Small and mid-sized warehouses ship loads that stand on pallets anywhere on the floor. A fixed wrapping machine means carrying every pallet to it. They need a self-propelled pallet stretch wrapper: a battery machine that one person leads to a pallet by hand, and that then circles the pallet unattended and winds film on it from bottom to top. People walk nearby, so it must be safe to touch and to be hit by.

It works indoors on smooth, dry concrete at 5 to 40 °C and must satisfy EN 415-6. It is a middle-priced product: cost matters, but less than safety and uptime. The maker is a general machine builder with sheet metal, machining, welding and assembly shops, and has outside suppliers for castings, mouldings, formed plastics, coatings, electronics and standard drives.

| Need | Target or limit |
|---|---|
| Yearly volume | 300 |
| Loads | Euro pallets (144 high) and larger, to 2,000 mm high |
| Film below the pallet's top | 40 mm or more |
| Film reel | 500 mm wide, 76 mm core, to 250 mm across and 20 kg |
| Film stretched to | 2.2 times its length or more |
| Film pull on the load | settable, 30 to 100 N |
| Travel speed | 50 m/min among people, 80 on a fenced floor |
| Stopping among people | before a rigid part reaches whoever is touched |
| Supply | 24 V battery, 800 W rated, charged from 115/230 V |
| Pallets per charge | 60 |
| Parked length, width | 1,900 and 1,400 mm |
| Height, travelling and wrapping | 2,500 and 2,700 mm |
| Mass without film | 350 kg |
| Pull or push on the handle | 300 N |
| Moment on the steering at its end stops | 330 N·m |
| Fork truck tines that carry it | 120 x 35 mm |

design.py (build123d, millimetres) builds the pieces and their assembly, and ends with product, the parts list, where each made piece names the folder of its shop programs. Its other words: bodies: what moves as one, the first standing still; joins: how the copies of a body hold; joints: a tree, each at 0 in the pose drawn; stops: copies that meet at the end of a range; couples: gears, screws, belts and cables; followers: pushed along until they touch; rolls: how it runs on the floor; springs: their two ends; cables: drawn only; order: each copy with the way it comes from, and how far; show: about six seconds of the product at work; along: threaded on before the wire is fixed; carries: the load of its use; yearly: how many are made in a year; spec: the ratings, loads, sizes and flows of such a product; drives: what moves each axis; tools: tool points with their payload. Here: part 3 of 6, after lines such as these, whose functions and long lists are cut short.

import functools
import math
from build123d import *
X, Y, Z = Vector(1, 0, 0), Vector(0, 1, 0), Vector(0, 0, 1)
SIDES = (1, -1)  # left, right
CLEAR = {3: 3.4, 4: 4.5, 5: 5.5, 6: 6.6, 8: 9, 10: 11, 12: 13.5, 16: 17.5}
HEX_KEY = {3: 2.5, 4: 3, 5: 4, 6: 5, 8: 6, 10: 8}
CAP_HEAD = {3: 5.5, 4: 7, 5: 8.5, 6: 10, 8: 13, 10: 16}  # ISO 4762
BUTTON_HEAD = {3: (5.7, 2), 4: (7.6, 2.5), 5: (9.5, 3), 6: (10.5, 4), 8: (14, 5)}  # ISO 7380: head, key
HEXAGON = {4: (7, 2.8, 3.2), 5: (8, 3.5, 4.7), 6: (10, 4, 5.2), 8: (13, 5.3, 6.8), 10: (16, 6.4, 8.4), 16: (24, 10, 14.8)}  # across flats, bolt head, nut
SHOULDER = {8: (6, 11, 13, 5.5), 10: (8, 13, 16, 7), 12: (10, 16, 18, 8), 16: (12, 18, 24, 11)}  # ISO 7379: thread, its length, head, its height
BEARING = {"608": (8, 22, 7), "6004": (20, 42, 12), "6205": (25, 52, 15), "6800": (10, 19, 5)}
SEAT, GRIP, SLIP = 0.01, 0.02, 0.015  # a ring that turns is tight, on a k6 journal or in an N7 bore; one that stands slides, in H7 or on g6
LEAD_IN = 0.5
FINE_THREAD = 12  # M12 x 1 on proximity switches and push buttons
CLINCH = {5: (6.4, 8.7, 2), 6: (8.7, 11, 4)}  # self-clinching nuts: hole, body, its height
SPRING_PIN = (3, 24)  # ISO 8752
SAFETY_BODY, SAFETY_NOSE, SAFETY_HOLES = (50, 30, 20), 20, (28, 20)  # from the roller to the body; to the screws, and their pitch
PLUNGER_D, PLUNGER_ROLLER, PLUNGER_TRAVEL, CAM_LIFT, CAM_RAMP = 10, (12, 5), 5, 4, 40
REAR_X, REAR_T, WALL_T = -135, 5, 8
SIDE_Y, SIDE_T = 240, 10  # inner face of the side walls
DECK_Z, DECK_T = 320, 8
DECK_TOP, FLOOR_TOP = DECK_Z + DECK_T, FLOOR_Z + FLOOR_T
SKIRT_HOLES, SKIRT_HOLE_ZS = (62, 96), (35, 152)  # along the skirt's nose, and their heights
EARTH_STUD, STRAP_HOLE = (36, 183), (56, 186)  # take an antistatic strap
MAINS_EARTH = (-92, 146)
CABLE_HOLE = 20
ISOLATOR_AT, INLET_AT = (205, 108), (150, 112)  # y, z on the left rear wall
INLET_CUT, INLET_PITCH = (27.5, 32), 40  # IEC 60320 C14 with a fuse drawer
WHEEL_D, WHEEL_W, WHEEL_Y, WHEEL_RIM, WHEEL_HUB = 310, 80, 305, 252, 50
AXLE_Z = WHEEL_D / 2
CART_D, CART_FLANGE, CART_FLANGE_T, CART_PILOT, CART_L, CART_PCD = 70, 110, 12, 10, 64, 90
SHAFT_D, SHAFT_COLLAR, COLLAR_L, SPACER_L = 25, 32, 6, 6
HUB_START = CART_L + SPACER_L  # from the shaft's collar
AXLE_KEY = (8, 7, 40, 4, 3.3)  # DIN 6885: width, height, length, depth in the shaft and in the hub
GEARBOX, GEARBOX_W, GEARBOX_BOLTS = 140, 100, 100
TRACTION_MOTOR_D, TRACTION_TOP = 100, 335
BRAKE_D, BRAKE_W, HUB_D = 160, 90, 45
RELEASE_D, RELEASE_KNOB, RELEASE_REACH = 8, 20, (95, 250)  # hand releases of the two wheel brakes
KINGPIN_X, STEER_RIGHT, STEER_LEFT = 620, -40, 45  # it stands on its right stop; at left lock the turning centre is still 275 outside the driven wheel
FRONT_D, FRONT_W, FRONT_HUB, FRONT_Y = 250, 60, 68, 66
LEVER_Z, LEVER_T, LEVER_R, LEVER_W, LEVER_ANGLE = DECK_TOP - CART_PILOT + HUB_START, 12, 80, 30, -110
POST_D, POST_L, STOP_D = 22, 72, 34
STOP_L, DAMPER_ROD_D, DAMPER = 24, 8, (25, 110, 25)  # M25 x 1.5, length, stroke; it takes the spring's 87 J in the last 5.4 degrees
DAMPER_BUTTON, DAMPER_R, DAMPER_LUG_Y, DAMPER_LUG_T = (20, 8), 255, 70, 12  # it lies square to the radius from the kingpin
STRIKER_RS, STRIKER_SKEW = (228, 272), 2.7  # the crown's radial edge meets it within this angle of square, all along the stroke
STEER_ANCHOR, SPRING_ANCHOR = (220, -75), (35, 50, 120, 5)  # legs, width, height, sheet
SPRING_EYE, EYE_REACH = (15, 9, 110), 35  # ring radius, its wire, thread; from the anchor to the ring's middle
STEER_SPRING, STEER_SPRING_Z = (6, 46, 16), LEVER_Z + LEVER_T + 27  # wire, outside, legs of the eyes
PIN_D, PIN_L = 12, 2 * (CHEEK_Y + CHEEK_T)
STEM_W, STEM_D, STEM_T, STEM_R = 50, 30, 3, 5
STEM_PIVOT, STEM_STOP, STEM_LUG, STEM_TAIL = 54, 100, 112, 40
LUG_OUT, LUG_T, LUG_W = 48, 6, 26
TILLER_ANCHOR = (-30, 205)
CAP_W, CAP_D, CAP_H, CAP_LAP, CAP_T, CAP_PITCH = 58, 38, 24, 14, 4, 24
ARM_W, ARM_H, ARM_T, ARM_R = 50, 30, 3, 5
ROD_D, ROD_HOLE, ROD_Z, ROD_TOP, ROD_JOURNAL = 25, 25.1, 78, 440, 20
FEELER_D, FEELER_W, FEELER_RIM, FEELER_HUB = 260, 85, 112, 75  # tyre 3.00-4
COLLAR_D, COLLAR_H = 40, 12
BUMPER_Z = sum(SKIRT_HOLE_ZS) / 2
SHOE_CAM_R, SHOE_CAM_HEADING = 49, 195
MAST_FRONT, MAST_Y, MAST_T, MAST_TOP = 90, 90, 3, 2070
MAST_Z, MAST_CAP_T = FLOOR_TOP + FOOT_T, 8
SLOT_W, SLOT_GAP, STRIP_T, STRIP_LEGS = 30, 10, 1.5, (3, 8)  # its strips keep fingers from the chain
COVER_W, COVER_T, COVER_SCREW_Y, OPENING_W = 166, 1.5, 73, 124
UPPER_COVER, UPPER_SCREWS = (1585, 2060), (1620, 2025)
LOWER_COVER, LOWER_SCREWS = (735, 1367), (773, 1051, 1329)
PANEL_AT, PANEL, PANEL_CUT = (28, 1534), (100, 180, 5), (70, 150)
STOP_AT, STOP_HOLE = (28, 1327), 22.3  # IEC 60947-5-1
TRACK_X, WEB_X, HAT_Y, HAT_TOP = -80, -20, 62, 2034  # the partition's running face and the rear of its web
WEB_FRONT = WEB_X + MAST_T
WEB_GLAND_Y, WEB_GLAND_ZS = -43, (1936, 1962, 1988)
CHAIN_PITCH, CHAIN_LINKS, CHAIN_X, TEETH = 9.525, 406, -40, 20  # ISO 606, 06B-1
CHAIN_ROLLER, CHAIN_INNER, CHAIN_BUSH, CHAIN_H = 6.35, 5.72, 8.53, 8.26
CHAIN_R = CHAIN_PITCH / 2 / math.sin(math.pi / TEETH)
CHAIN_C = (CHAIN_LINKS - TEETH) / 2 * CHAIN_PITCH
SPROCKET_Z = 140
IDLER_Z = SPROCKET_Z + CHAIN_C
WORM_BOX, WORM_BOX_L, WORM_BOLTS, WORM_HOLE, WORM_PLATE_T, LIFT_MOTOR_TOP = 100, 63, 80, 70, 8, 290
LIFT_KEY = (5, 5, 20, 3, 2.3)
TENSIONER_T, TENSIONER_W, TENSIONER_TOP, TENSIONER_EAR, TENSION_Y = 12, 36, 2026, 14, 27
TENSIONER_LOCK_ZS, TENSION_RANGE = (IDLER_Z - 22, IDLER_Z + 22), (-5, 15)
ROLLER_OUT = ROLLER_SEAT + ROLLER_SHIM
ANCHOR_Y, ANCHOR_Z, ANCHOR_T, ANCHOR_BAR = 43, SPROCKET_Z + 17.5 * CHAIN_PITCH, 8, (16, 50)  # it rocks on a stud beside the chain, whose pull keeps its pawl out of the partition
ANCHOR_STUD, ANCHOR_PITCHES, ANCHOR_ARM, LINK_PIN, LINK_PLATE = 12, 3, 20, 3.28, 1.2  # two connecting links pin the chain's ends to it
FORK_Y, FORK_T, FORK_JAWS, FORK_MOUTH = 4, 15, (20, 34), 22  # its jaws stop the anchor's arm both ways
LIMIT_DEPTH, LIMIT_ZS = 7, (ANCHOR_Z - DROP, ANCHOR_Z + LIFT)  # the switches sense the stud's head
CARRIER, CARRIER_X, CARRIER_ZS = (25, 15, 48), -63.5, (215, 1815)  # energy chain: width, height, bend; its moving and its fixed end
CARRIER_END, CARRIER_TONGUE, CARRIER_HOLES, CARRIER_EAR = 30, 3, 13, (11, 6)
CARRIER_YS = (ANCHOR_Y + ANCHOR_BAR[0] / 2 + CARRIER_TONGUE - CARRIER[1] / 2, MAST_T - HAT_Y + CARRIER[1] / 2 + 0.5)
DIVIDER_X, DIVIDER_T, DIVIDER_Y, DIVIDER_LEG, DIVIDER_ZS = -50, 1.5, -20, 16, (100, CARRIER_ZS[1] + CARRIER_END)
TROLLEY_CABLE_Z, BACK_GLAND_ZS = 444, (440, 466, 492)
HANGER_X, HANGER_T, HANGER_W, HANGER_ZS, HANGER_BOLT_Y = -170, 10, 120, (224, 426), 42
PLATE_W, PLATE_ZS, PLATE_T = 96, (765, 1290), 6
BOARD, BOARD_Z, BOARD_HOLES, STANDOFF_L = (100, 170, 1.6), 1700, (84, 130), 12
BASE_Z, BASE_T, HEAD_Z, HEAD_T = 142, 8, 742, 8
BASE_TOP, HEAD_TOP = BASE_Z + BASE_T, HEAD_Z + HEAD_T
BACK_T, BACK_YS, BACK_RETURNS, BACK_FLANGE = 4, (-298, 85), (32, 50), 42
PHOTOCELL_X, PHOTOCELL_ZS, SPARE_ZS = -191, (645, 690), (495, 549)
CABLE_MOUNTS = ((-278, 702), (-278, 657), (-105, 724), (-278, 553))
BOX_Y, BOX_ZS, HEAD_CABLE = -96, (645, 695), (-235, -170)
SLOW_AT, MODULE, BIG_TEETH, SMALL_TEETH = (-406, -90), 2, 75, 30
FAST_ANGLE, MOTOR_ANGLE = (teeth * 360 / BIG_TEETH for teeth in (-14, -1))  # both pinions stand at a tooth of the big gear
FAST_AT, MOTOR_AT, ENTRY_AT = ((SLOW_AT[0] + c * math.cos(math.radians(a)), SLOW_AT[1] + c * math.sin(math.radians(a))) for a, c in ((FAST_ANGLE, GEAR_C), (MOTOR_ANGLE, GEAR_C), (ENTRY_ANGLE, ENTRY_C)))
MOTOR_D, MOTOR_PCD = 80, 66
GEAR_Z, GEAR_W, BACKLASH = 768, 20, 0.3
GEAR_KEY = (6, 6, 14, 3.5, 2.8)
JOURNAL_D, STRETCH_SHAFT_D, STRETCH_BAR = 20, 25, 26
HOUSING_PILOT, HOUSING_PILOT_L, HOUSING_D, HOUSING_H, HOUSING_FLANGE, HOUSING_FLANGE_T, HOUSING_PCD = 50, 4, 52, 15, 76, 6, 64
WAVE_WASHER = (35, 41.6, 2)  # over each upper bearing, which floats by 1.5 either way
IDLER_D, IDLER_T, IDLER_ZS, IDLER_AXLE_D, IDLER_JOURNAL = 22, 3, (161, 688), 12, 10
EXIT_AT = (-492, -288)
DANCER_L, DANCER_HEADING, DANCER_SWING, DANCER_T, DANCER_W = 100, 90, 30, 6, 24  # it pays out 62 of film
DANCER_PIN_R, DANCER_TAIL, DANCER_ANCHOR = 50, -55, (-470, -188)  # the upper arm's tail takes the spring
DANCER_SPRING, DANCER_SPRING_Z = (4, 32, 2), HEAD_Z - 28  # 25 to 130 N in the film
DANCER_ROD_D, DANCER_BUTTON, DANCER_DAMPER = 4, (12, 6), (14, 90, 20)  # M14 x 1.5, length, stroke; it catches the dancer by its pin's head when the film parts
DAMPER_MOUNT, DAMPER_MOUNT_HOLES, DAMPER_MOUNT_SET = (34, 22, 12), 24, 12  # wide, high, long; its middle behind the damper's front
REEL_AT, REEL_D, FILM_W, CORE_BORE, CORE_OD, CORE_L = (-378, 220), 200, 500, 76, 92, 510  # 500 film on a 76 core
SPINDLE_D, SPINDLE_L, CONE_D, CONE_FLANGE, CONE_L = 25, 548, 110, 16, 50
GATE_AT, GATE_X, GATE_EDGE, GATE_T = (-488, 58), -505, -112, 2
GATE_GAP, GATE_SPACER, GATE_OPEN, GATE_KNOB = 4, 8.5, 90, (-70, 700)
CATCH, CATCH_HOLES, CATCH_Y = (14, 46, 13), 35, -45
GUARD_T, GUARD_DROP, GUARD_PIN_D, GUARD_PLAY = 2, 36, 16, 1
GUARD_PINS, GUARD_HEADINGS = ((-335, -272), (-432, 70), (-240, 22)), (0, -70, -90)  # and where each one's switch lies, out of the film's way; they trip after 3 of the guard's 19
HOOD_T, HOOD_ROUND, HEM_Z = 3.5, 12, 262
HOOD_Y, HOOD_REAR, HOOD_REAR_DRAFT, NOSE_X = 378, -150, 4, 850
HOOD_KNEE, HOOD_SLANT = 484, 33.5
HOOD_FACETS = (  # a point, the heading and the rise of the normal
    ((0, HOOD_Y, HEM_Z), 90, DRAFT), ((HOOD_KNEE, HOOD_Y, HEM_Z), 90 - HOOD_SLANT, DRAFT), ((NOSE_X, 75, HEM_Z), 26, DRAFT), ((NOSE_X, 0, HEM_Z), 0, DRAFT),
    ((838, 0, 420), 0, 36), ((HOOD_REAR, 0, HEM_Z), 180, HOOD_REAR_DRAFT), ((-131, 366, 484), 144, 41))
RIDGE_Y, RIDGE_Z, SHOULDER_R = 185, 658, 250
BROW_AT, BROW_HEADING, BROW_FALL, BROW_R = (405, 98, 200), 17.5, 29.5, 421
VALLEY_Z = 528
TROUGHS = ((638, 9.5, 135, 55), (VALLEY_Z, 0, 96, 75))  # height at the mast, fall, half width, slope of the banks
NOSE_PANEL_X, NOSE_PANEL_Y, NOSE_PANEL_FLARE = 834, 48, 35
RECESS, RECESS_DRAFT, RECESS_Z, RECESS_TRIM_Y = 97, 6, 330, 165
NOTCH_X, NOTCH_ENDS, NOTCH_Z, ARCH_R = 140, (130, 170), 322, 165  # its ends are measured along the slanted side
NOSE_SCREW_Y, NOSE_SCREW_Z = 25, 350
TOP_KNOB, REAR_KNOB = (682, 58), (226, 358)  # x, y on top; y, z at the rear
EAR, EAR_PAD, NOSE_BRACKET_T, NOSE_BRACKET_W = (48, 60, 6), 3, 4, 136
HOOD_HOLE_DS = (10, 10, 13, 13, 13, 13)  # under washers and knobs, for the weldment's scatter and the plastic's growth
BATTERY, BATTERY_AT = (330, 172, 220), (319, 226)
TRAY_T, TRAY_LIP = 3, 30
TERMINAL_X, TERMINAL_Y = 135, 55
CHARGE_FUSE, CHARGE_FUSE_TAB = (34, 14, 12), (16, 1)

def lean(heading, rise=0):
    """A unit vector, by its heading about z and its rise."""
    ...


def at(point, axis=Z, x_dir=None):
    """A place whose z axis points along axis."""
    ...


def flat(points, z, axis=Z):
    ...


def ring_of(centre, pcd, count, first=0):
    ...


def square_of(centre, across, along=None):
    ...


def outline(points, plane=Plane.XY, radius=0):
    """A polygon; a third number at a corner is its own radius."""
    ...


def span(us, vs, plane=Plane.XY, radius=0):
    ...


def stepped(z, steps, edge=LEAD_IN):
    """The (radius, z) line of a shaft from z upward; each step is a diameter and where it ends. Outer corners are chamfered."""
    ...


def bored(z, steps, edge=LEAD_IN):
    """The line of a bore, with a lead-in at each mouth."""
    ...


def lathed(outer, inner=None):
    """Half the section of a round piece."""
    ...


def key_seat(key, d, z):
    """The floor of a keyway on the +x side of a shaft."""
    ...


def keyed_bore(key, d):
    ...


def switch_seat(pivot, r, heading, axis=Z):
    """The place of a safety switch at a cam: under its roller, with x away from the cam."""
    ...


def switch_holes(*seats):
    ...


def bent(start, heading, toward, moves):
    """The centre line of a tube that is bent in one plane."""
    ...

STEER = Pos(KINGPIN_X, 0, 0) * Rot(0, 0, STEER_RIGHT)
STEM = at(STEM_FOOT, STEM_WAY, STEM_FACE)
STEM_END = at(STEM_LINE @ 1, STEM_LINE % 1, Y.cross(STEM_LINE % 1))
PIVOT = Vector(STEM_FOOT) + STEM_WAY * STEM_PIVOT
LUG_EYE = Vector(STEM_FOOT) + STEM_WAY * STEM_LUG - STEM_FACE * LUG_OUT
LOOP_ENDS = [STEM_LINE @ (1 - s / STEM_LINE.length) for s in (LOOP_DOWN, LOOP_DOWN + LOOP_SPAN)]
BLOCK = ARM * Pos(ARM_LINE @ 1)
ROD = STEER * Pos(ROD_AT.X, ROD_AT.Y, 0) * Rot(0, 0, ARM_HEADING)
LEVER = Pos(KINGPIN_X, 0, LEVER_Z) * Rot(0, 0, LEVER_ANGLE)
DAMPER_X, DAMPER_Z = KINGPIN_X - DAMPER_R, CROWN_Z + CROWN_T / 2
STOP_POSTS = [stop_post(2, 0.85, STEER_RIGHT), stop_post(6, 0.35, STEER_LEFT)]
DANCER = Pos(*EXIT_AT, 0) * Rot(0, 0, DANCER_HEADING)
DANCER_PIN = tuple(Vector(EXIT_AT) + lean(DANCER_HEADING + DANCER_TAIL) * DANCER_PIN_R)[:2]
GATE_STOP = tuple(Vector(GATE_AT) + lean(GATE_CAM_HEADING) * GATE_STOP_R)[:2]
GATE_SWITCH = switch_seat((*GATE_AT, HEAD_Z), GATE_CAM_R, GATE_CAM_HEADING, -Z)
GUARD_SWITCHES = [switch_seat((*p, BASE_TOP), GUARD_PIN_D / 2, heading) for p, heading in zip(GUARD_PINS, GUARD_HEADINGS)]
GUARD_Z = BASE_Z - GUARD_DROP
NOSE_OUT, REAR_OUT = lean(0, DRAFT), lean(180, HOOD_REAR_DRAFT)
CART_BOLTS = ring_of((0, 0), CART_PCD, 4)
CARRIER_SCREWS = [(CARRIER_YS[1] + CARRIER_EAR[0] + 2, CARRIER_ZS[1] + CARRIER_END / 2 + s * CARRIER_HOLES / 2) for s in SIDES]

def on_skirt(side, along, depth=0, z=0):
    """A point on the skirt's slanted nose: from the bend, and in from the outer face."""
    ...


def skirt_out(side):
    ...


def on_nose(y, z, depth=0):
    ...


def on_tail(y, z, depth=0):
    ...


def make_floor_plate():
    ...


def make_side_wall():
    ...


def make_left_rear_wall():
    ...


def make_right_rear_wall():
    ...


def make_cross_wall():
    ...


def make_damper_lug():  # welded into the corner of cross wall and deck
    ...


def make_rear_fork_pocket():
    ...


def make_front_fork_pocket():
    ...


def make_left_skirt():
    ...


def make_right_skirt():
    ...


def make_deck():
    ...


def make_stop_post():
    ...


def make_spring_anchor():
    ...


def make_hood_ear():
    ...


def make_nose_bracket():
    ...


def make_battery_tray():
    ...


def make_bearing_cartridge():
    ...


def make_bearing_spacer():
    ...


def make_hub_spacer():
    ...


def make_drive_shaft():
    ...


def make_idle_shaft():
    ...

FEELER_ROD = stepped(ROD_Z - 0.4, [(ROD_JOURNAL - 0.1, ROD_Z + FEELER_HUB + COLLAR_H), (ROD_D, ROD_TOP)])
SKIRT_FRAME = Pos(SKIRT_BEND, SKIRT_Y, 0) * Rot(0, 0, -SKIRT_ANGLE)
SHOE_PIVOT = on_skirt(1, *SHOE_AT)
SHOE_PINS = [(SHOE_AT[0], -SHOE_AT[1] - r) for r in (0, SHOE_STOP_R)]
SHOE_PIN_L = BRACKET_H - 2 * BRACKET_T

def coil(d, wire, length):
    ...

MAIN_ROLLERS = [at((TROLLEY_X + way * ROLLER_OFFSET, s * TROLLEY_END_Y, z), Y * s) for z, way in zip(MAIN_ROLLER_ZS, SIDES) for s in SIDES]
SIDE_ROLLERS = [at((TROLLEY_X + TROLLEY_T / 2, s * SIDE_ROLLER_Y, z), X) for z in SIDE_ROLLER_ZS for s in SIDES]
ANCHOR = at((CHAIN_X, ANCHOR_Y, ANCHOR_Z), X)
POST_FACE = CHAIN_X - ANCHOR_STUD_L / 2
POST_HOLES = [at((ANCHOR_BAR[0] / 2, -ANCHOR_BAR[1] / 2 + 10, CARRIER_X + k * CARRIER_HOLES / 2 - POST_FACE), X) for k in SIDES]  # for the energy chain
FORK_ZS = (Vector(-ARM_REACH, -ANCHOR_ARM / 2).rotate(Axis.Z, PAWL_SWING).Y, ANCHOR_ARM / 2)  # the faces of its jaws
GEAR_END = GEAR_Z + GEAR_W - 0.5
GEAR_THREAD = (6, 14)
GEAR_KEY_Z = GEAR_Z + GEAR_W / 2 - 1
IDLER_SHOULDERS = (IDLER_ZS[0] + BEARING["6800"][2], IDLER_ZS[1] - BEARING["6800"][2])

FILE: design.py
# Hood
@functools.cache
def hood_core():
    """The hood's facets, drawn in by the radius of its edges."""
    w, low = HOOD_ROUND, HEM_Z - 40
    with BuildPart() as core:
        with BuildSketch(Plane.YZ.offset(HOOD_REAR - 50)):
            with Locations((RIDGE_Y, RIDGE_Z - SHOULDER_R)):
                Circle(SHOULDER_R - w)
            add(span((0, RIDGE_Y), (low, RIDGE_Z - w)))
            add(span((0, RIDGE_Y + SHOULDER_R), (low, RIDGE_Z - SHOULDER_R)))
            add(span((0, HOOD_Y + 20), (low, RIDGE_Z)), mode=Mode.INTERSECT)
        extrude(amount=NOSE_X - HOOD_REAR + 100)
        for point, heading, rise in HOOD_FACETS:
            split(bisect_by=Plane(Vector(point) - lean(heading, rise) * w, z_dir=lean(heading, rise)), keep=Keep.BOTTOM)
        with BuildSketch(Plane(BROW_AT, x_dir=lean(BROW_HEADING + 90), z_dir=lean(BROW_HEADING, -BROW_FALL))):  # the shoulder falls to the nose
            Circle(BROW_R - w)
            add(span((-900, BROW_R - w), (-900, 0)))
            add(span((-900, 0), (-900, BROW_R - w)))
        brow = extrude(amount=1200, both=True, mode=Mode.PRIVATE)
        add(brow + Solid.make_box(300, 600, 800).moved(Pos(-300, -50, 0)), mode=Mode.INTERSECT)
        for z, fall, half, bank in TROUGHS:
            foot = half + w * math.tan(math.radians(bank / 2))
            plane = Plane((MAST_FRONT, 0, z), x_dir=Y, z_dir=lean(0, -fall))
            extrude(outline([(-50, -w), (foot, -w, w + 8), (foot + 250 / math.tan(math.radians(bank)), 250 - w), (-50, 250 - w)], plane), 1000, both=True, mode=Mode.SUBTRACT)
        foot = NOSE_PANEL_Y + w * math.tan(math.radians(NOSE_PANEL_FLARE / 2))
        plane = Plane(on_nose(0, HEM_Z), x_dir=NOSE_OUT, z_dir=NOSE_OUT.cross(Y))
        extrude(outline([(-w, -50), (-w, foot, w + 8), (60 - w, foot + 60 / math.tan(math.radians(NOSE_PANEL_FLARE))), (60 - w, -50)], plane), 400, both=True, mode=Mode.SUBTRACT)
        edge = RECESS + w - (HEM_Z - low) * math.tan(math.radians(RECESS_DRAFT))
        extrude(outline([(-300, -50), (edge, -50), (edge, edge, w + 5), (-300, edge)], Plane.XY.offset(low)), 500, taper=-RECESS_DRAFT, mode=Mode.SUBTRACT)  # round the mast
        mirror(about=Plane.XZ)
    return core.part


@functools.cache
def hood_body(depth):
    return offset(hood_core(), HOOD_ROUND - depth, kind=Kind.ARC)


HOOD_HOLES = [*(at(on_nose(s * NOSE_SCREW_Y, NOSE_SCREW_Z), NOSE_OUT) for s in SIDES), *(at((TOP_KNOB[0], s * TOP_KNOB[1], VALLEY_Z)) for s in SIDES), *(at(on_tail(s * REAR_KNOB[0], REAR_KNOB[1]), REAR_OUT) for s in SIDES)]


def make_hood():
    outside, inside = hood_body(0), hood_body(HOOD_T)
    with BuildPart() as hood:
        add(outside)
        add(inside, mode=Mode.SUBTRACT)
        split(bisect_by=Plane.XY.offset(HEM_Z))
        with BuildSketch(Plane.XZ):
            add(span((NOTCH_X, HOOD_KNEE + 20), (HEM_Z, NOTCH_Z)))
            with Locations((0, AXLE_Z)):
                Circle(ARCH_R)
        extrude(amount=2 * HOOD_Y, both=True, mode=Mode.SUBTRACT)
        for s in SIDES:
            side = Plane((HOOD_KNEE, s * HOOD_Y, 0), x_dir=lean(-s * HOOD_SLANT), z_dir=lean(-s * HOOD_SLANT - 90))
            extrude(outline([(0, HEM_Z), (0, NOTCH_Z), (NOTCH_ENDS[0], NOTCH_Z), (NOTCH_ENDS[1], HEM_Z)], side), 30, both=True, mode=Mode.SUBTRACT)
        extrude(span((HOOD_REAR - 10, NOTCH_X), (-RECESS_TRIM_Y, RECESS_TRIM_Y)), RECESS_Z, mode=Mode.SUBTRACT)
        for place, d in zip(HOOD_HOLES, HOOD_HOLE_DS):
            with Locations(place):
                Cylinder(d / 2, 4 * HOOD_T, mode=Mode.SUBTRACT)
    return hood.part


# Bought: fasteners and bearings
def hexagon(across, z=0):
    with BuildSketch(Plane.XY.offset(z)) as sketch:
        RegularPolygon(across / 2, 6, major_radius=False)
    return sketch.sketch


def headed(d, length, head, key):
    """A turned screw: head is its outline from the shank upward, key its hexagon socket."""
    top = head[-1][1]
    with BuildPart() as screw:
        revolve(outline([(0, -length), (d / 2 - 0.5, -length), (d / 2, 0.5 - length), *head, (0, top)], Plane.XZ), Axis.Z)
        extrude(hexagon(key, top), -0.6 * key, mode=Mode.SUBTRACT)
    return screw.part


def cap_screw(d, length):
    r = CAP_HEAD[d] / 2
    return headed(d, length, [(d / 2, 0), (r, 0), (r, 0.9 * d), (r - 0.1 * d, d)], HEX_KEY[d])


def button_screw(d, length):
    r, h = BUTTON_HEAD[d][0] / 2, 0.55 * d
    return headed(d, length, [(d / 2, 0), (r, 0), (r, 0.15 * h), (0.9 * r, 0.4 * h), (0.7 * r, 0.74 * h), (0.42 * r + 0.1, h)], BUTTON_HEAD[d][1] - 0.4)


def sunk_screw(d, length):
    return headed(d, length, [(d / 2, -0.62 * d), (1.12 * d, 0)], BUTTON_HEAD[d][1])


def grub_screw(d, length):
    return headed(d, length, [(d / 2, 0)], d / 2)


def shoulder_screw(d, length):
    thread, long, head, high = SHOULDER[d]
    return headed(thread, long, [(thread / 2, 0), (d / 2 - 0.01, 0), (d / 2 - 0.01, length), (head / 2, length), (head / 2, length + high)], d / 2)


def hex_bolt(d, length):
    with BuildPart() as bolt:
        revolve(lathed([(d / 2 - 0.6, -length), (d / 2, 0.6 - length), (d / 2, 0)]), Axis.Z)
        extrude(hexagon(HEXAGON[d][0]), HEXAGON[d][1])
    return bolt.part


def nut(d, across=None, high=None, insert=0):
    across, high = across or HEXAGON[d][0], high or HEXAGON[d][2]
    with BuildPart() as body:
        extrude(hexagon(across), high)
        if insert:
            Cylinder(0.45 * across, high + insert, align=(Align.CENTER, Align.CENTER, Align.MIN))
        Hole(d / 2)
    return body.part


def dome_nut(d):
    across, r = HEXAGON[d][0], 0.475 * HEXAGON[d][0]
    with BuildPart() as body:
        revolve(lathed([(r, 0), (r, 2 * d, r - 0.3)]), Axis.Z)
        extrude(hexagon(across), 0.8 * d)
        with Locations(at((0, 0, 0), -Z)):
            Hole(d / 2, 1.2 * d)
    return body.part


def spring_pin():
    with BuildPart() as pin:
        Cylinder(SPRING_PIN[0] / 2, SPRING_PIN[1])
        Hole(0.3 * SPRING_PIN[0])
    return pin.part


def washer(bore, d, t):
    return coil(d, (d - bore) / 2, t)


def race(name, gap=0):
    bore, d, width = BEARING[name]
    r, ball = (bore + 0.32 * (d - bore)) / 2 + gap, 0.12 * (d - bore)
    return [(r, 0), (r, width / 2 - ball), (r - ball / 2, width / 2), (r, width / 2 + ball), (r, width)]


def inner_ring(name):
    return turned(race(name), bored(0, [(BEARING[name][0], BEARING[name][2])], 0.3))


def outer_ring(name):
    return turned(stepped(0, [BEARING[name][1:]], 0.3), race(name, 0.05))


def parallel_key(key):
    with BuildPart() as body:
        with BuildSketch():
            SlotOverall(key[2], key[0])
        extrude(amount=key[1])
    return body.part


def flanged_bush(bore, d, length, flange, t):
    with BuildPart() as bush:
        revolve(lathed([(flange / 2, -t), (flange / 2, 0), (d / 2 + GRIP, 0), (d / 2 + GRIP, length - t)], [(bore / 2 + 0.02, -t), (bore / 2 + 0.02, length - t)]), Axis.Z)
    return bush.part


def turned(outer, inner=None):
    with BuildPart() as body:
        revolve(lathed(outer, inner), Axis.Z)
    return body.part


def clinch_nut(d):
    hole, body, high = CLINCH[d]
    return turned([(hole / 2, -0.9), (hole / 2, 0), (body / 2, 0), (body / 2, high)], [(d / 2, -0.9), (d / 2, high)])


def cable_gland(d, across, high, bore):
    r = d / 2
    with BuildPart() as gland:
        revolve(lathed([(r, -8), (r, 0), (r - 0.4, 0), (r - 0.4, 5.5), (0.55 * across, 7), (0.55 * across, high - 6), (r - 0.4, high)]), Axis.Z)
        extrude(hexagon(across), 3.5)
        Hole(bore / 2)
    return gland.part


def slot_strip():
    """An edge profile on the left of the mast's slot; x = 0 is the middle of the sheet."""
    edge, sheet, outside = SLOT_W / 2, MAST_T / 2, MAST_T / 2 + STRIP_T
    rear, front = (edge + leg for leg in STRIP_LEGS)
    with BuildPart() as strip:
        extrude(outline([(-outside, SLOT_GAP / 2, 2), (outside, SLOT_GAP / 2, 2), (outside, front), (sheet, front), (sheet, edge), (-sheet, edge), (-sheet, rear), (-outside, rear)]), MAST_TOP - MAST_CAP_T - MAST_Z - 2)
    return strip.part


def grommet(t):
    r = CABLE_HOLE / 2
    return turned([(r + 0.6, -2), (r + 2, 0), (r, 0), (r, t), (r + 2, t), (r + 0.6, t + 2)], [(r - 2, -2), (r - 2, t + 2)])


def extension_spring(size, length, pins, hooks=None):
    """Along z from the middle of one pin to the other's; the pins lie along y. hooks: the outside of open hooks, to which the last two coils are coned."""
    wire, d, leg = size
    r = ((hooks or d) - wire) / 2
    ends = [r - 0.45 * wire - pin / 2 for pin in pins]
    low, high = ends[0] + leg, length - ends[1] - leg
    coils = [(r, low), *(((d - wire) / 2, z) for z in (low + 2 * wire, high - 2 * wire) if hooks), (r, high)]
    with BuildPart() as spring:
        revolve(lathed(*([(mean + s * wire / 2, z) for mean, z in coils] for s in SIDES)), Axis.Z)
        for z, way in ((low + 1, -1), (high - 1, 1)):
            with BuildSketch(Plane((r, 0, z))):
                Circle(0.45 * wire)
            sweep(path=bent((r, 0, z), Z * way, -X, (leg + 1, (180, r)) + (() if hooks else (leg + 1,))))
    return spring.part


# Bought: wheels
def wheel_centre(rim, width, hub, start, keyed):
    """start: where the rim begins, from the hub's inner end."""
    r, end = rim / 2, start + width
    with BuildPart() as centre:
        revolve(lathed([(25, 0), (27, hub - 28, 6), (r - 9, hub - 34, 8), (r - 6, start), (r, start), (r, end), (r - 6, end), (r - 12, hub - 22, 10), (30, hub - 16, 8), (24, hub)]), Axis.Z)
        if keyed:
            extrude(keyed_bore(AXLE_KEY, SHAFT_D), hub, mode=Mode.SUBTRACT)
        else:
            Hole(SHAFT_D / 2)
    return centre.part


def wheel_tread(d, rim, width, start):
    with BuildPart() as tread:
        revolve(outline([(rim / 2, start), (d / 2, start + 2, 7), (d / 2, start + width - 2, 7), (rim / 2, start + width)], Plane.XZ), Axis.Z)
    return tread.part


def make_feeler_rim():
    r, mid = FEELER_RIM / 2, FEELER_HUB / 2
    with BuildPart() as rim:
        revolve(lathed([(17, 0), (18, mid - 3), (r - 11, mid - 3), (r - 10, 5), (r, 2), (r, 9), (r - 6, 9), (r - 6, FEELER_HUB - 9), (r, FEELER_HUB - 9), (r, FEELER_HUB - 2), (r - 10, FEELER_HUB - 5),
                        (r - 11, mid + 3), (18, mid + 3), (17, FEELER_HUB)]), Axis.Z)
        with Locations((0, 0, mid)), PolarLocations(r / 2 + 3, 8):
            Box(r - 24, 3, FEELER_HUB - 20)
        Hole(ROD_JOURNAL / 2)
    return rim.part


def make_feeler_tyre():
    r, seat, mid, w = FEELER_D / 2, FEELER_RIM / 2, FEELER_HUB / 2, FEELER_W / 2
    side = [(seat - 6, mid - 9), (seat, mid - 9), (seat + 1, mid - 4), (seat + 22, w, 25), (r - 22, w, 25), (r, 20, 22)]
    with BuildPart() as tyre:
        revolve(outline([(p[0], mid - p[1], *p[2:]) for p in side] + [(p[0], mid + p[1], *p[2:]) for p in side[::-1]], Plane.XZ), Axis.Z)
        with BuildSketch(Plane.XZ):  # grooves between the rows of blocks
            with Locations([(r - drop, mid + s * z) for z, drop in ((8, 0), (24, 5)) for s in SIDES]):
                Rectangle(8, 2.6)
        revolve(axis=Axis.Z, mode=Mode.SUBTRACT)
        rows = ((0, 15, 0, 0), (16, 15, 1, 4.5), (-16, 15, 1, 4.5), (34, 19, 9, 0), (-34, 19, 9, 0))
        slits = [(Solid.make_box(11 + drop, 3.5, high).moved(Pos(r - 3.5 - 1.5 * drop, -1.75, mid + z - high / 2)), turn) for z, high, drop, turn in rows]
        add([slit.rotate(Axis.Z, turn + 9 * k) for slit, turn in slits for k in range(40)], mode=Mode.SUBTRACT)
    return tyre.part


# Bought: drives and chain
def hand_release(start, way, reach):
    """A lever that lifts a spring brake while it is pulled."""
    with BuildPart() as lever:
        with Locations(at(start, way)):
            Cylinder(RELEASE_D / 2, reach, align=(Align.CENTER, Align.CENTER, Align.MIN))
            with Locations((0, 0, reach)):
                Sphere(RELEASE_KNOB / 2)
    return lever.part


def make_traction_gearmotor():
    """Origin on the axle, at the face that bears on the side wall."""
    y, r = -GEARBOX_W / 2, TRACTION_MOTOR_D / 2
    release = hand_release((0, y, 290), -X, RELEASE_REACH[0])
    with BuildPart() as case:
        extrude(span((-GEARBOX / 2, GEARBOX / 2), (-GEARBOX / 2, GEARBOX / 2), Plane.XZ, 12), GEARBOX_W, dir=-Y)
        revolve(Pos(0, y, 0) * lathed([(r - 6, GEARBOX / 2), (r - 6, 84), (r - 2, 84), (r - 2, 265), (r - 5, 265), (r - 5, 310), (30, 310), (30, TRACTION_TOP)]), Axis((0, y, 0), Z))  # motor, brake, pulse sensor
        with Locations((r, y, 230)):
            Box(30, 44, 50)
        add(release)
        with Locations(at((0, 0, 0), Y)):
            Hole(HUB_D / 2, GEARBOX_W - 2)
            Hole(CART_D / 2, COLLAR_L + 2)
            with Locations(square_of((0, 0), GEARBOX_BOLTS)):
                Hole(8 / 2, 18)
    return case.part


def keyed_hub(width):
    with BuildPart() as hub:
        with BuildSketch(Plane.XY.offset(-COLLAR_L)):
            Circle((HUB_D - 0.1) / 2)
            add(keyed_bore(AXLE_KEY, SHAFT_D), mode=Mode.SUBTRACT)
        extrude(amount=COLLAR_L + 2.1 - width)
    return hub.part


def make_traction_output():
    return keyed_hub(GEARBOX_W)


def make_wheel_brake():
    """Origin on the axle, at the face that bears on the side wall."""
    r = BRAKE_D / 2
    release = hand_release((0, 55, r - 10), Z, RELEASE_REACH[1])
    with BuildPart() as case:
        revolve(Rot(-90, 0, 0) * lathed([(r, 0), (r, 22), (r - 6, 22), (r - 6, 46), (r, 46), (r, BRAKE_W, 4)]), Axis.Y)  # flange, discs, coil
        add(release)
        with Locations(at((0, 0, 0), -Y)):
            Hole(HUB_D / 2, BRAKE_W - 2)
            Hole(CART_D / 2, COLLAR_L + 2)
            with Locations(square_of((0, 0), GEARBOX_BOLTS)):
                Hole(8 / 2, 18)
    return case.part


def make_brake_hub():
    return keyed_hub(BRAKE_W)


def make_lift_gearmotor():
    """Origin on its output shaft, at the face that bears on the motor plate."""
    motor = (WORM_BOX_L / 2 + 10, -28, 0)
    with BuildPart() as case:
        extrude(span((-WORM_BOX / 2, WORM_BOX / 2), (-WORM_BOX / 2, WORM_BOX / 2), Plane.YZ, 8), WORM_BOX_L)
        revolve(Pos(motor) * lathed([(20, WORM_BOX / 2 - 1), (20, 62), (40, 62), (40, 225), (38, 225), (38, 270), (25, 270), (25, LIFT_MOTOR_TOP)]), Axis(motor, Z))  # motor, brake, pulse sensor
        with Locations(at((0, 0, 0), -X)):
            Hole(30 / 2, 40)
            with Locations(square_of((0, 0), WORM_BOLTS)):
                Hole(CLEAR[6] / 2, WORM_BOX_L)
    return case.part


WORM_FACE = WEB_FRONT + WORM_PLATE_T
SPROCKET_T, SPROCKET_L, SPROCKET_HUB, LIFT_SHAFT_D, LIFT_KEY_Z = 5.3, 25, 39, 15, 10


def make_lift_output():
    face = WORM_FACE - CHAIN_X
    with BuildPart() as shaft:
        revolve(lathed(stepped(-SPROCKET_T / 2, [(LIFT_SHAFT_D - 0.02, SPROCKET_L - SPROCKET_T / 2), (22, face), (29.9, face + 39.9)])), Axis.Z)
        extrude(key_seat(LIFT_KEY, LIFT_SHAFT_D, LIFT_KEY_Z), LIFT_SHAFT_D, mode=Mode.SUBTRACT)
    return shaft.part


def sprocket_teeth():
    seat = CHAIN_ROLLER / 2 + 0.08
    with BuildSketch(Plane.XY.offset(-SPROCKET_T / 2)) as teeth:
        Circle(CHAIN_R + 2)
        with PolarLocations(CHAIN_R, TEETH):
            Circle(seat, mode=Mode.SUBTRACT)
            with Locations((2, 0)):
                Trapezoid(8.6, 4, 74, rotation=90, mode=Mode.SUBTRACT)
    return teeth.sketch


def make_lift_sprocket():
    with BuildPart() as sprocket:
        extrude(sprocket_teeth(), SPROCKET_T)
        with BuildSketch():
            Circle(SPROCKET_HUB / 2)
        extrude(amount=SPROCKET_L - SPROCKET_T / 2)
        extrude(keyed_bore(LIFT_KEY, LIFT_SHAFT_D), SPROCKET_L, both=True, mode=Mode.SUBTRACT)
        with Locations(at((SPROCKET_HUB / 2, 0, LIFT_KEY_Z + 3), X)):
            Hole(6 / 2, SPROCKET_HUB / 2)
    return sprocket.part


def make_idler_sprocket():
    with BuildPart() as sprocket:
        extrude(sprocket_teeth(), SPROCKET_T)
        Cylinder(SPROCKET_HUB / 2, 12)
        Hole(18.1 / 2)
    return sprocket.part


IDLER_RACE = (-8.5, WEB_X - TENSIONER_T - CHAIN_X)


LINK_YS = [ANCHOR_Z - SPROCKET_Z + s * (ANCHOR_PITCHES / 2 + 1) * CHAIN_PITCH for s in (-1, 1)]


def make_lift_chain():
    """Round the lower sprocket at the origin and the idler on +y."""
    turn = [lean(k * 360 / TEETH) * CHAIN_R for k in range(1, TEETH // 2)]
    pins = [(s * CHAIN_R, k * CHAIN_PITCH) for s in SIDES for k in range((CHAIN_LINKS - TEETH) // 2 + 1)] + [(p.X, y) for p in turn for y in (-p.Y, CHAIN_C + p.Y)]
    links = [(CHAIN_R, y + s * CHAIN_PITCH / 2) for y, s in zip(LINK_YS, SIDES)]
    with BuildPart() as chain:
        with BuildSketch(Plane.XY.offset(-CHAIN_BUSH / 2), Plane.XY.offset(CHAIN_INNER / 2)):
            with Locations((0, CHAIN_C / 2)):
                SlotCenterToCenter(CHAIN_C, 2 * CHAIN_R + CHAIN_H, rotation=90)
                SlotCenterToCenter(CHAIN_C, 2 * CHAIN_R - CHAIN_H, rotation=90, mode=Mode.SUBTRACT)
            add(span((0, 2 * CHAIN_R), (LINK_YS[0] + CHAIN_H / 2, LINK_YS[1] - CHAIN_H / 2)), mode=Mode.SUBTRACT)
        extrude(amount=(CHAIN_BUSH - CHAIN_INNER) / 2)
        with Locations([(x, y) for x, y in pins if x < 0 or not LINK_YS[0] + 1 < y < LINK_YS[1] - 1]):
            Cylinder(CHAIN_ROLLER / 2, CHAIN_INNER)
        with BuildSketch(Plane.XY.offset(CHAIN_BUSH / 2), Plane.XY.offset(-CHAIN_BUSH / 2 - LINK_PLATE)):
            with Locations(links):
                SlotCenterToCenter(CHAIN_PITCH, CHAIN_H - 0.2, rotation=90)
        extrude(amount=LINK_PLATE)
        with Locations([(x, y + s * CHAIN_PITCH / 2) for x, y in links for s in SIDES]):
            Cylinder(LINK_PIN / 2, CHAIN_BUSH + 2 * LINK_PLATE + 1.6)
    return chain.part


def make_stretch_gearmotor():
    """Origin on the face that bears under the head plate."""
    with BuildPart() as case:
        revolve(lathed([(30, -262), (38, -254), (38, -78), (MOTOR_D / 2, -78), (MOTOR_D / 2, 0), (HOUSING_PILOT / 2, 0), (HOUSING_PILOT / 2, 4)]), Axis.Z)
        with Locations((0, 0, 4)):
            Hole(26 / 2, 40)
        with Locations(ring_of((0, 0), MOTOR_PCD, 4, 45)):
            Hole(6 / 2, 15)
    return case.part


def make_stretch_output():
    with BuildPart() as shaft:
        revolve(lathed(stepped(HEAD_Z - 35.9, [(25.9, GEAR_Z), (JOURNAL_D - 0.04, GEAR_END)])), Axis.Z)
        extrude(key_seat(GEAR_KEY, JOURNAL_D, GEAR_KEY_Z), JOURNAL_D, mode=Mode.SUBTRACT)
        with Locations((0, 0, GEAR_END)):
            Hole(6 / 2, GEAR_THREAD[1])
    return shaft.part


# Bought: electrics and fittings
def footed(size, holes, screw, foot=3, fins=0):
    """A box on a foot with two holes along y; fins on its top if it is a heat sink."""
    w, length, h = size
    with BuildPart() as unit:
        with BuildSketch():
            RectangleRounded(w, holes + 12, 3)
            with GridLocations(0, holes, 1, 2):
                Circle(CLEAR[screw] / 2, mode=Mode.SUBTRACT)
        extrude(amount=foot)
        with BuildSketch():
            RectangleRounded(w, min(length, holes - 14), 3)
        extrude(amount=h)
        if fins:
            with Locations((0, 0, h)), GridLocations(w / (fins + 1), 0, fins, 1):
                Box(w / (fins + 1) - 3, holes, 20, mode=Mode.SUBTRACT)
    return unit.part


POST_H = 6


def make_battery():
    with BuildPart() as battery:
        with BuildSketch():
            RectangleRounded(BATTERY[0] - 4, BATTERY[1] - 4, 6)
        extrude(amount=BATTERY[2])
        with BuildSketch(Plane.XY.offset(BATTERY[2])):
            RectangleRounded(*BATTERY[:2], 8)
        extrude(amount=-24)
        with Locations([(s * TERMINAL_X, -TERMINAL_Y, BATTERY[2] + POST_H) for s in SIDES]):
            Cylinder(10, POST_H, align=(Align.CENTER, Align.CENTER, Align.MAX))
            Hole(8 / 2, 14)
    return battery.part


LUG_H, LUG_L = 2, 34


def make_cable_lug():
    with BuildPart() as lug:
        with BuildSketch():
            with Locations((5, 0)):
                SlotCenterToCenter(10, 16)
            Circle(8.4 / 2, mode=Mode.SUBTRACT)
        extrude(amount=LUG_H)
        with BuildSketch(Plane((14, 0, 4), z_dir=X)):
            Circle(4.5)
        extrude(amount=LUG_L - 14)
    return lug.part


def make_isolator():
    """Origin on the outer face of the wall; the key points to +z."""
    with BuildPart() as switch:
        revolve(lathed([(22, -REAR_T - 42), (22, -REAR_T), (11, -REAR_T), (11, 10), (6, 10), (6, 14)]), Axis.Z)
        with Locations((0, 0, 20)):
            Box(20, 5, 14)
    return switch.part


def make_mains_inlet():
    with BuildPart() as inlet:
        with BuildSketch():
            SlotOverall(INLET_PITCH + 10, 10)
            RectangleRounded(31, 36, 2)
        extrude(amount=3)
        with Locations((0, 0, 3)), GridLocations(INLET_PITCH, 0, 2, 1):
            CounterSinkHole(CLEAR[3] / 2, 1.12 * 3, counter_sink_angle=90)
        with BuildSketch():
            RectangleRounded(INLET_CUT[0] - 0.5, INLET_CUT[1] - 0.5, 2)
        extrude(amount=-24)
        with BuildSketch(Plane((0, 5, 3))):
            RectangleRounded(24, 16, 2)
        extrude(amount=-17, mode=Mode.SUBTRACT)
        with Locations((0, -10.2, 3)):
            Box(24, 8, 1, mode=Mode.SUBTRACT)  # fuse drawer
        with Locations((0, 7, -8), (7, 3, -8), (-7, 3, -8)):
            Box(2, 4, 14)
        with Locations((0, 9, -28), (7, 0, -28), (-7, 0, -28)):
            Box(6.3, 0.8, 8)
    return inlet.part


def make_ring_terminal():
    with BuildPart() as terminal:
        with BuildSketch():
            Circle(6)
            Rectangle(12, 4, align=(Align.MIN, Align.CENTER))
            Circle(6.4 / 2, mode=Mode.SUBTRACT)
        extrude(amount=0.8)
        with BuildSketch(Plane((11, 0, 2), z_dir=X)):
            Circle(2.45)
        extrude(amount=10.5)
    return terminal.part


def make_safety_switch():
    """Origin on its seat, under the roller; the plunger gives way along +x."""
    length, width, high = SAFETY_BODY
    with BuildPart() as switch:
        extrude(span((SAFETY_NOSE, SAFETY_NOSE + length), (-width / 2, width / 2), radius=3), high)
        with Locations(at((SAFETY_NOSE, 0, high / 2), -X)):
            Hole(PLUNGER_D / 2 + 0.05, 10 + PLUNGER_TRAVEL)
        with Locations(switch_holes(Location())):
            Hole(CLEAR[4] / 2)
    return switch.part


def make_switch_plunger():
    with BuildPart() as plunger:
        Cylinder(PLUNGER_ROLLER[0] / 2, PLUNGER_ROLLER[1])
        with BuildSketch(Plane.YZ.offset(1)):
            Circle(PLUNGER_D / 2)
        extrude(amount=SAFETY_NOSE + 9)
    return plunger.part


def make_gate_catch():
    with BuildPart() as catch:
        with BuildSketch():
            RectangleRounded(CATCH[0] - 1.6, CATCH[1], 3)
            with GridLocations(0, CATCH_HOLES, 1, 2):
                Circle(CLEAR[3] / 2, mode=Mode.SUBTRACT)
        extrude(amount=3)
        with BuildSketch():
            Rectangle(CATCH[0], 24)
        extrude(amount=CATCH[2])
    return catch.part


def make_gate_knob():
    with BuildPart() as knob:
        with Locations((0, 0, 10)):
            Sphere(25 / 2)
        split(bisect_by=Plane.XY)
        with Locations(at((0, 0, 0), -Z)):
            Hole(6 / 2, 11)
    return knob.part


def make_cable_mount():
    with BuildPart() as mount:
        with BuildSketch():
            RectangleRounded(14, 14, 3)
        extrude(amount=10)
        with Locations(at((0, 0, 0), -Z)):
            Hole(6 / 2, 9)
    return mount.part


def carrier_link():
    """The section of the energy chain."""
    with BuildSketch() as link:
        Rectangle(*CARRIER[:2])
        Rectangle(CARRIER[0] - 6, CARRIER[1] - 5, mode=Mode.SUBTRACT)
    return link.sketch


def make_carrier_moving_end():
    high, y = ANCHOR_Z + POST_HOLES[0].position.Y - CARRIER_ZS[0], CARRIER[1] / 2
    with BuildPart() as end:
        extrude(carrier_link(), CARRIER_END)
        extrude(span((-CARRIER[0] / 2, CARRIER[0] / 2), (CARRIER_END - 10, high + 8), Plane.XZ.offset(-y)), CARRIER_TONGUE, dir=-Y)
        with Locations([at((k * CARRIER_HOLES / 2, y, high), Y) for k in SIDES]):
            Hole(CLEAR[4] / 2)
    return end.part


FIXED_END_HOLES = [(DIVIDER_X - CARRIER_X, y - CARRIER_YS[1], z - CARRIER_ZS[1]) for y, z in CARRIER_SCREWS]


def make_carrier_fixed_end():
    x, y = DIVIDER_X - CARRIER_X, CARRIER[1] / 2
    with BuildPart() as end:
        extrude(carrier_link(), CARRIER_END)
        extrude(outline([(CARRIER[0] / 2, -y), (x, -y), (x, y + CARRIER_EAR[0]), (x - CARRIER_EAR[1], y + CARRIER_EAR[0]), (x - CARRIER_EAR[1], y), (CARRIER[0] / 2, y)]), CARRIER_END, dir=Z)
        with Locations([at(p, X) for p in FIXED_END_HOLES]):
            Hole(4 / 2, CARRIER_EAR[1])
    return end.part


def make_charge_fuse():
    with BuildPart() as holder:
        with BuildSketch():
            with Locations((CHARGE_FUSE_TAB[0] / 2, 0)):
                SlotCenterToCenter(CHARGE_FUSE_TAB[0], CHARGE_FUSE[1])
            Circle(8.4 / 2, mode=Mode.SUBTRACT)
        extrude(amount=CHARGE_FUSE_TAB[1])
        with Locations((CHARGE_FUSE_TAB[0] + CHARGE_FUSE[0] / 2, 0, 0)):
            Box(*CHARGE_FUSE)
    return holder.part


def make_spring_eye():
    """Origin in the middle of the ring; the thread points to -z."""
    r, wire, length = SPRING_EYE
    with BuildPart() as eye:
        revolve(lathed([(4.5, -r - wire / 2 - length), (5, LEAD_IN - r - wire / 2 - length), (5, -r - wire / 2), (3, -r - 1)]), Axis.Z)
        with Locations(at((0, 0, 0), Y, Z)):
            Torus(r, wire / 2)
    return eye.part


def shock_absorber(size, rod):
    """Origin on its front; the rod comes out along +z."""
    d, length, stroke = size
    bore = rod / 2 + 0.05
    return turned(stepped(-length, [(d, 0)], 1), [(0, -length), (0, -stroke - 22), (bore, -stroke - 22), (bore, 0)])


def absorber_rod(size, rod, button):
    return turned(stepped(-size[2] - 20, [(rod, 1), (button[0], 1 + button[1])]))


def make_steering_damper():
    return shock_absorber(DAMPER, DAMPER_ROD_D)


def make_damper_rod():
    return absorber_rod(DAMPER, DAMPER_ROD_D, DAMPER_BUTTON)


def make_dancer_damper():
    return shock_absorber(DANCER_DAMPER, DANCER_ROD_D)


def make_dancer_damper_rod():
    return absorber_rod(DANCER_DAMPER, DANCER_ROD_D, DANCER_BUTTON)

def make_damper_mount():
    """Origin in the middle of its thread, y up; one of its screws draws the slit shut and locks the damper."""
    with BuildPart() as mount:
        Box(*DAMPER_MOUNT)
        Hole(DANCER_DAMPER[0] / 2)
        with Locations([at((s * DAMPER_MOUNT_HOLES / 2, 0, 0), Y) for s in SIDES]):
            Hole(CLEAR[5] / 2)
        Box(DAMPER_MOUNT[0] / 2, 1, DAMPER_MOUNT[2], align=(Align.MIN, Align.CENTER, Align.CENTER), mode=Mode.SUBTRACT)
    return mount.part


def proximity_switch(length):
    """The sensing face is at z = 0."""
    return turned([(FINE_THREAD / 2 - 0.5, 0), (FINE_THREAD / 2, 0.5), (FINE_THREAD / 2, length - 4), (3.5, length - 4), (3, length)])


def make_keypad():
    with BuildPart() as panel:
        with BuildSketch():
            RectangleRounded(*PANEL[:2], 5)
        extrude(amount=PANEL[2])
        with BuildSketch():
            RectangleRounded(PANEL_CUT[0] - 1, PANEL_CUT[1] - 1, 5)
        extrude(amount=-22)
        with Locations((0, 42, PANEL[2])):
            Box(56, 46, 1.6, mode=Mode.SUBTRACT)
        with Locations((0, -36, PANEL[2])), GridLocations(24, 26, 3, 3):
            Cylinder(7, 1.4)
    return panel.part


def make_beacon_lens():
    with BuildPart() as lens:
        revolve(lathed([(34, 143), (34, 150), (33, 151), (32.2, 188), (31, 192, 3), (14, 195), (12, 197)]), Axis.Z)
        with Locations((0, 0, 170)), PolarLocations(32.4, 24):  # ribs
            Box(2, 3, 32)
    return lens.part


def make_eye_bolt():
    with BuildPart() as eye:
        revolve(lathed([(7.2, -27), (8, -26.2), (8, 0), (17.5, 0), (17.5, 4), (11, 11)]), Axis.Z)
        with Locations(at((0, 0, 30.5), Y)):
            Torus(24.5, 7)
    return eye.part


def make_photocell():
    """Origin between its two screws; it looks along +z."""
    pitch = PHOTOCELL_ZS[1] - PHOTOCELL_ZS[0]
    with BuildPart() as cell:
        with BuildSketch():
            with Locations((-6, 0)):
                RectangleRounded(30, pitch + 20, 3)
            with GridLocations(0, pitch, 1, 2):
                Circle(CLEAR[4] / 2, mode=Mode.SUBTRACT)
        extrude(amount=21)
        with Locations((-11, 0, 21)), GridLocations(0, 18, 1, 2):
            Cylinder(7, 2)
        with Locations(at((-12, -pitch / 2 - 10, 11), -Y)):
            Cylinder(4.5, 16)
    return cell.part


BOX = (60, 90, 38)


def make_terminal_box():
    with BuildPart() as box:
        with BuildSketch():
            RectangleRounded(*BOX[:2], 5)
        extrude(amount=BOX[2])
        with Locations([at((0, s * (BOX_ZS[1] - BOX_ZS[0]) / 2, 0), -Z) for s in SIDES]):
            Hole(5 / 2, 10)
    return box.part


def make_standoff():
    with BuildPart() as post:
        extrude(hexagon(5.5), STANDOFF_L)
        Cylinder(3 / 2, 12)
        with Locations((0, 0, STANDOFF_L)):
            Hole(3 / 2, 6)
    return post.part


def make_hood_knob():
    with BuildPart() as knob:
        revolve(lathed([(2.5, -12), (3, -11.5), (3, 0), (12, 0), (12, 3), (16, 4), (16, 11, 3), (8, 13)]), Axis.Z)
        with Locations((0, 0, 8)), PolarLocations(18.5, 7):
            Cylinder(4.5, 12, mode=Mode.SUBTRACT)
    return knob.part


# Where the copies stand
def up(places, z):
    return [p * Pos(0, 0, z) for p in places]


def behind(places, t):
    """On the far side of a wall, facing away from it."""
    return [p * at((0, 0, -t), -Z) for p in places]


def ends(places, z):
    """Above and below each place, facing away from it."""
    return [at(p.position + Z * (s * z), Z * s) for p in places for s in SIDES]


def keyed(place, key, d, z):
    return place * at((d / 2 - key[3], 0, z), X, Z)


def between(a, b, pin):
    """The place of a spring from a to b, whose eyes hang on pins along pin."""
    way = (Vector(b) - Vector(a)).normalized()
    return at(a, way, Vector(pin).cross(way))


AXLES = [at((0, s * SIDE_Y, AXLE_Z), Y * s) for s in SIDES]
KING = STEER * Pos(0, 0, DECK_TOP - CART_PILOT)
CARTRIDGES = [*AXLES, Pos(KING.position) * Rot(0, 0, 45)]
CART_BEARINGS = [c * Pos(0, 0, z) for c in CARTRIDGES for z in (0, CART_L - BEARING["6205"][2])]
FRONT_HUBS = [STEER * at((0, s * (FRONT_Y + 0.25), FRONT_D / 2), Y * s) for s in SIDES]
SHAFT_ENDS = [*up(AXLES, HUB_START + WHEEL_HUB), *up(FRONT_HUBS, FRONT_HUB + 0.25), *up([KING], HUB_START + LEVER_T), *flat(STOP_POSTS, DECK_Z - POST_L, -Z)]
ROD_ENDS = [ROD * at((0, 0, FEELER_ROD[0][1]), -Z), ROD * Pos(0, 0, ROD_TOP)]
BLOCK_TOP = BLOCK.position.Z + ARM_H / 2
WHEEL_COLLAR_AT = ROD * Pos(0, 0, ROD_Z + FEELER_HUB) * Rot(0, 0, 180)
ROD_RISE = BLOCK_TOP - ARM_H - ROD_Z - FEELER_HUB - COLLAR_H
CHEEK_BOLT = STEER * at((TILLER_ANCHOR[0], -PIN_L / 2, TILLER_ANCHOR[1]), -Y)
PIVOT_ENDS = [STEER * at(PIVOT + Y * (s * PIN_L / 2), Y * s) for s in SIDES]
LUG = STEER * STEM * at((-STEM_D / 2, -LUG_T - 7, STEM_LUG), Y, -X)
LOOPS = [STEER * Plane(LOOP_ENDS[0] + Y * (s * STEM_W / 2), x_dir=Y * s, z_dir=(Y * s).cross(LOOP_ENDS[0] - LOOP_ENDS[1])).location for s in SIDES]
BUTTONS = [STEER * STEM_END * Pos(0, s * CAP_PITCH / 2, CAP_H - CAP_LAP) for s in SIDES]
EYE_SEAT = at((*STEER_ANCHOR, STEER_SPRING_Z), X, Z)
STEER_PINS = [Vector((LEVER * Pos(LEVER_R, 0, STEER_SPRING_Z - LEVER_Z)).position), EYE_SEAT.position + X * (EYE_REACH + SPRING_EYE[0])]
BUMP_Y = (DAMPER_R + DAMPER_BUTTON[0] / 2 - LEAD_IN) * math.tan(math.radians(STRIKER_SKEW))
DAMPER_AT = at((DAMPER_X, BUMP_Y + DAMPER_BUTTON[1] + 1, DAMPER_Z), -Y)
TILLER_PINS = [(STEER * Pos(p)).position for p in (LUG_EYE, (TILLER_ANCHOR[0], 0, TILLER_ANCHOR[1]))]
DANCER_PINS = [Vector(*p, DANCER_SPRING_Z) for p in (DANCER_PIN, DANCER_ANCHOR)]
STEER_Y = lean(STEER_RIGHT + 90)
BUMPER_SIDES = [Pos(0, 0, BUMPER_Z) * Rot(a, 0, 0) for a in (0, 180)]
SHOES = [side * Pos(SHOE_PIVOT) for side in BUMPER_SIDES]
SHOE_POSTS = [side * SKIRT_FRAME * Pos(p) for side in BUMPER_SIDES for p in SHOE_PINS]
SHOE_SWITCHES = [switch_seat(shoe.position + Z * (SHOE_PIN_L / 2), SHOE_CAM_R, s * SHOE_CAM_HEADING, -Z) for shoe, s in zip(SHOES, SIDES)]
SAFETY_SEATS = [*SHOE_SWITCHES, *GUARD_SWITCHES, GATE_SWITCH]
PLUNGERS = [seat * Pos(0, 0, SAFETY_BODY[2] / 2) * Rot(90 * (seat in GUARD_SWITCHES), 0, 0) for seat in SAFETY_SEATS]
SKIRT_SCREWS = [[at(on_skirt(s, along, 0, z), skirt_out(s), Z) for s in SIDES for along in SKIRT_HOLES] for z in SKIRT_HOLE_ZS]
EARTH = at(on_skirt(-1, EARTH_STUD[0], 0, EARTH_STUD[1]), skirt_out(-1), Z)
BATTERIES = [Pos(BATTERY_AT[0], s * BATTERY_AT[1], DECK_TOP + TRAY_T) * Rot(0, 0, 90 - 90 * s) for s in SIDES]
BATTERY_TOP = DECK_TOP + TRAY_T + BATTERY[2]
TERMINALS = [b * Pos(s * TERMINAL_X, -TERMINAL_Y, BATTERY[2] + POST_H) * Rot(0, 0, -90) for b in BATTERIES for s in SIDES]
CHARGE_FUSES = [terminal * Pos(0, 0, LUG_H) * Rot(0, 0, -90 * s) for terminal, s in zip(TERMINALS, SIDES * 2)]
SPROCKET = at((CHAIN_X, 0, SPROCKET_Z), X)
TOP_IDLER = at((CHAIN_X, 0, IDLER_Z), X)
ROLLERS = up(MAIN_ROLLERS + SIDE_ROLLERS, ROLLER_OUT)
ANCHOR_POST = ANCHOR * Pos(0, 0, POST_FACE - CHAIN_X)
PAWL_SPRING_AT = Pos(CHAIN_X, FORK_Y, ANCHOR_Z + FORK_ZS[1])
TENSIONER_LOCKS = [at((WEB_FRONT, 0, z), X) for z in TENSIONER_LOCK_ZS]
COVER_HOLES = [at((MAST_FRONT, s * COVER_SCREW_Y, z), X) for s in SIDES for z in UPPER_SCREWS + LOWER_SCREWS]
GLANDS = [*(at((WEB_FRONT, WEB_GLAND_Y, z), X) for z in WEB_GLAND_ZS), *(at((HANGER_X - BACK_T, 0, z), -X) for z in BACK_GLAND_ZS)]
INLET = at((REAR_X, *INLET_AT), -X, -Y)
MAINS_STUD = Pos(*MAINS_EARTH, FLOOR_TOP) * Rot(0, 0, 90)
UNITS_X = WEB_FRONT + PLATE_T
STOP = at((STOP_AT[0], MAST_Y, STOP_AT[1]), Y)
STRETCHERS = [Pos(*SLOW_AT, 0), Pos(*FAST_AT, 0) * Rot(0, 0, FAST_ANGLE + 180 / SMALL_TEETH)]
MOTOR_SHAFT = Pos(*MOTOR_AT, 0) * Rot(0, 0, MOTOR_ANGLE + 180 / SMALL_TEETH)
HOUSINGS = [at((*p, BASE_Z), -Z, -X) for p in (SLOW_AT, FAST_AT)] + flat((SLOW_AT, FAST_AT), HEAD_TOP)
IDLERS = [Pos(*ENTRY_AT, 0), Pos(*EXIT_AT, 0), DANCER * Pos(DANCER_L, 0, 0)]
ROLLER_BEARINGS = up(HOUSINGS[:2], WAVE_WASHER[2] - HOUSING_PILOT_L) + up(HOUSINGS[2:], -HOUSING_PILOT_L)
IDLER_BEARINGS = [p * Pos(0, 0, z) for p in IDLERS for z in (IDLER_ZS[0], IDLER_SHOULDERS[1])]
PHOTOCELL = at((PHOTOCELL_X, BACK_YS[0], sum(PHOTOCELL_ZS) / 2), -Y)
MOUNTS = [at((HANGER_X, y, z), X) for y, z in CABLE_MOUNTS]
SPINDLE_TOP = Pos(*REEL_AT, BASE_TOP + SPINDLE_L)
GATE_STUDS = [Pos(*GATE_AT, BASE_TOP), at((*GATE_AT, HEAD_Z), -Z), Pos(*GATE_STOP, BASE_TOP)]
KNOB = at((GATE_X, *GATE_KNOB), -X)
GUARD_POSTS = [Pos(*p, GUARD_Z + GUARD_T) * Rot(0, 0, heading) for p, heading in zip(GUARD_PINS, GUARD_HEADINGS)]
GUARD_RISE = BASE_Z - HOUSING_H - GUARD_Z - GUARD_T
LIMIT_SEATS = [at((WEB_FRONT, ANCHOR_Y, z), X) for z in LIMIT_ZS]
CARRIER_ENDS = [Pos(CARRIER_X, y, z) for y, z in zip(CARRIER_YS, CARRIER_ZS)]

if __name__ == "__main__":
    copies = lambda piece, places: [place * piece for place in places]
    assembly = Compound(children=[
        make_floor_plate(),  # Floor plate-1
        *copies(make_side_wall(), [Pos(0, s * (SIDE_Y + SIDE_T / 2), 0) for s in SIDES]),  # Side wall
        make_left_rear_wall(),  # Left rear wall-1
        make_right_rear_wall(),  # Right rear wall-1
        make_cross_wall(),  # Cross wall-1
        make_damper_lug(),  # Damper lug-1
        make_rear_fork_pocket(),  # Rear fork pocket-1
        make_front_fork_pocket(),  # Front fork pocket-1
        make_left_skirt(),  # Left skirt-1
        make_right_skirt(),  # Right skirt-1
        make_deck(),  # Deck-1
        *copies(make_stop_post(), flat(STOP_POSTS, DECK_Z, -Z)),  # Stop post
        Pos(*STEER_ANCHOR, DECK_TOP) * make_spring_anchor(),  # Spring anchor-1
        *copies(make_hood_ear(), up(HOOD_HOLES[4:], -HOOD_T - EAR_PAD)),  # Hood ear
        *copies(washer(8, 36, EAR_PAD), behind(HOOD_HOLES[4:], HOOD_T)),  # Ear pad
        make_nose_bracket(),  # Nose bracket-1
        *copies(clinch_nut(6), behind(HOOD_HOLES[:4], HOOD_T + NOSE_BRACKET_T)),  # Hood nut
        *copies(make_battery_tray(), up(BATTERIES, -TRAY_T)),  # Battery tray
        *copies(make_bearing_cartridge(), CARTRIDGES),  # Bearing cartridge
        *copies(outer_ring("6205"), CART_BEARINGS),  # Cartridge bearing outer
        *copies(inner_ring("6205"), CART_BEARINGS),  # Cartridge bearing inner
        *copies(make_bearing_spacer(), up(CARTRIDGES, BEARING["6205"][2])),  # Bearing spacer
        *copies(make_hub_spacer(), up(CARTRIDGES, CART_L)),  # Hub spacer
        *copies(cap_screw(8, 20), [c * Pos(*p, CART_PILOT + CART_FLANGE_T) for c in CARTRIDGES for p in CART_BOLTS]),  # Cartridge screw
        AXLES[0] * make_drive_shaft(),  # Drive shaft-1
        AXLES[1] * make_idle_shaft(),  # Idle shaft-1
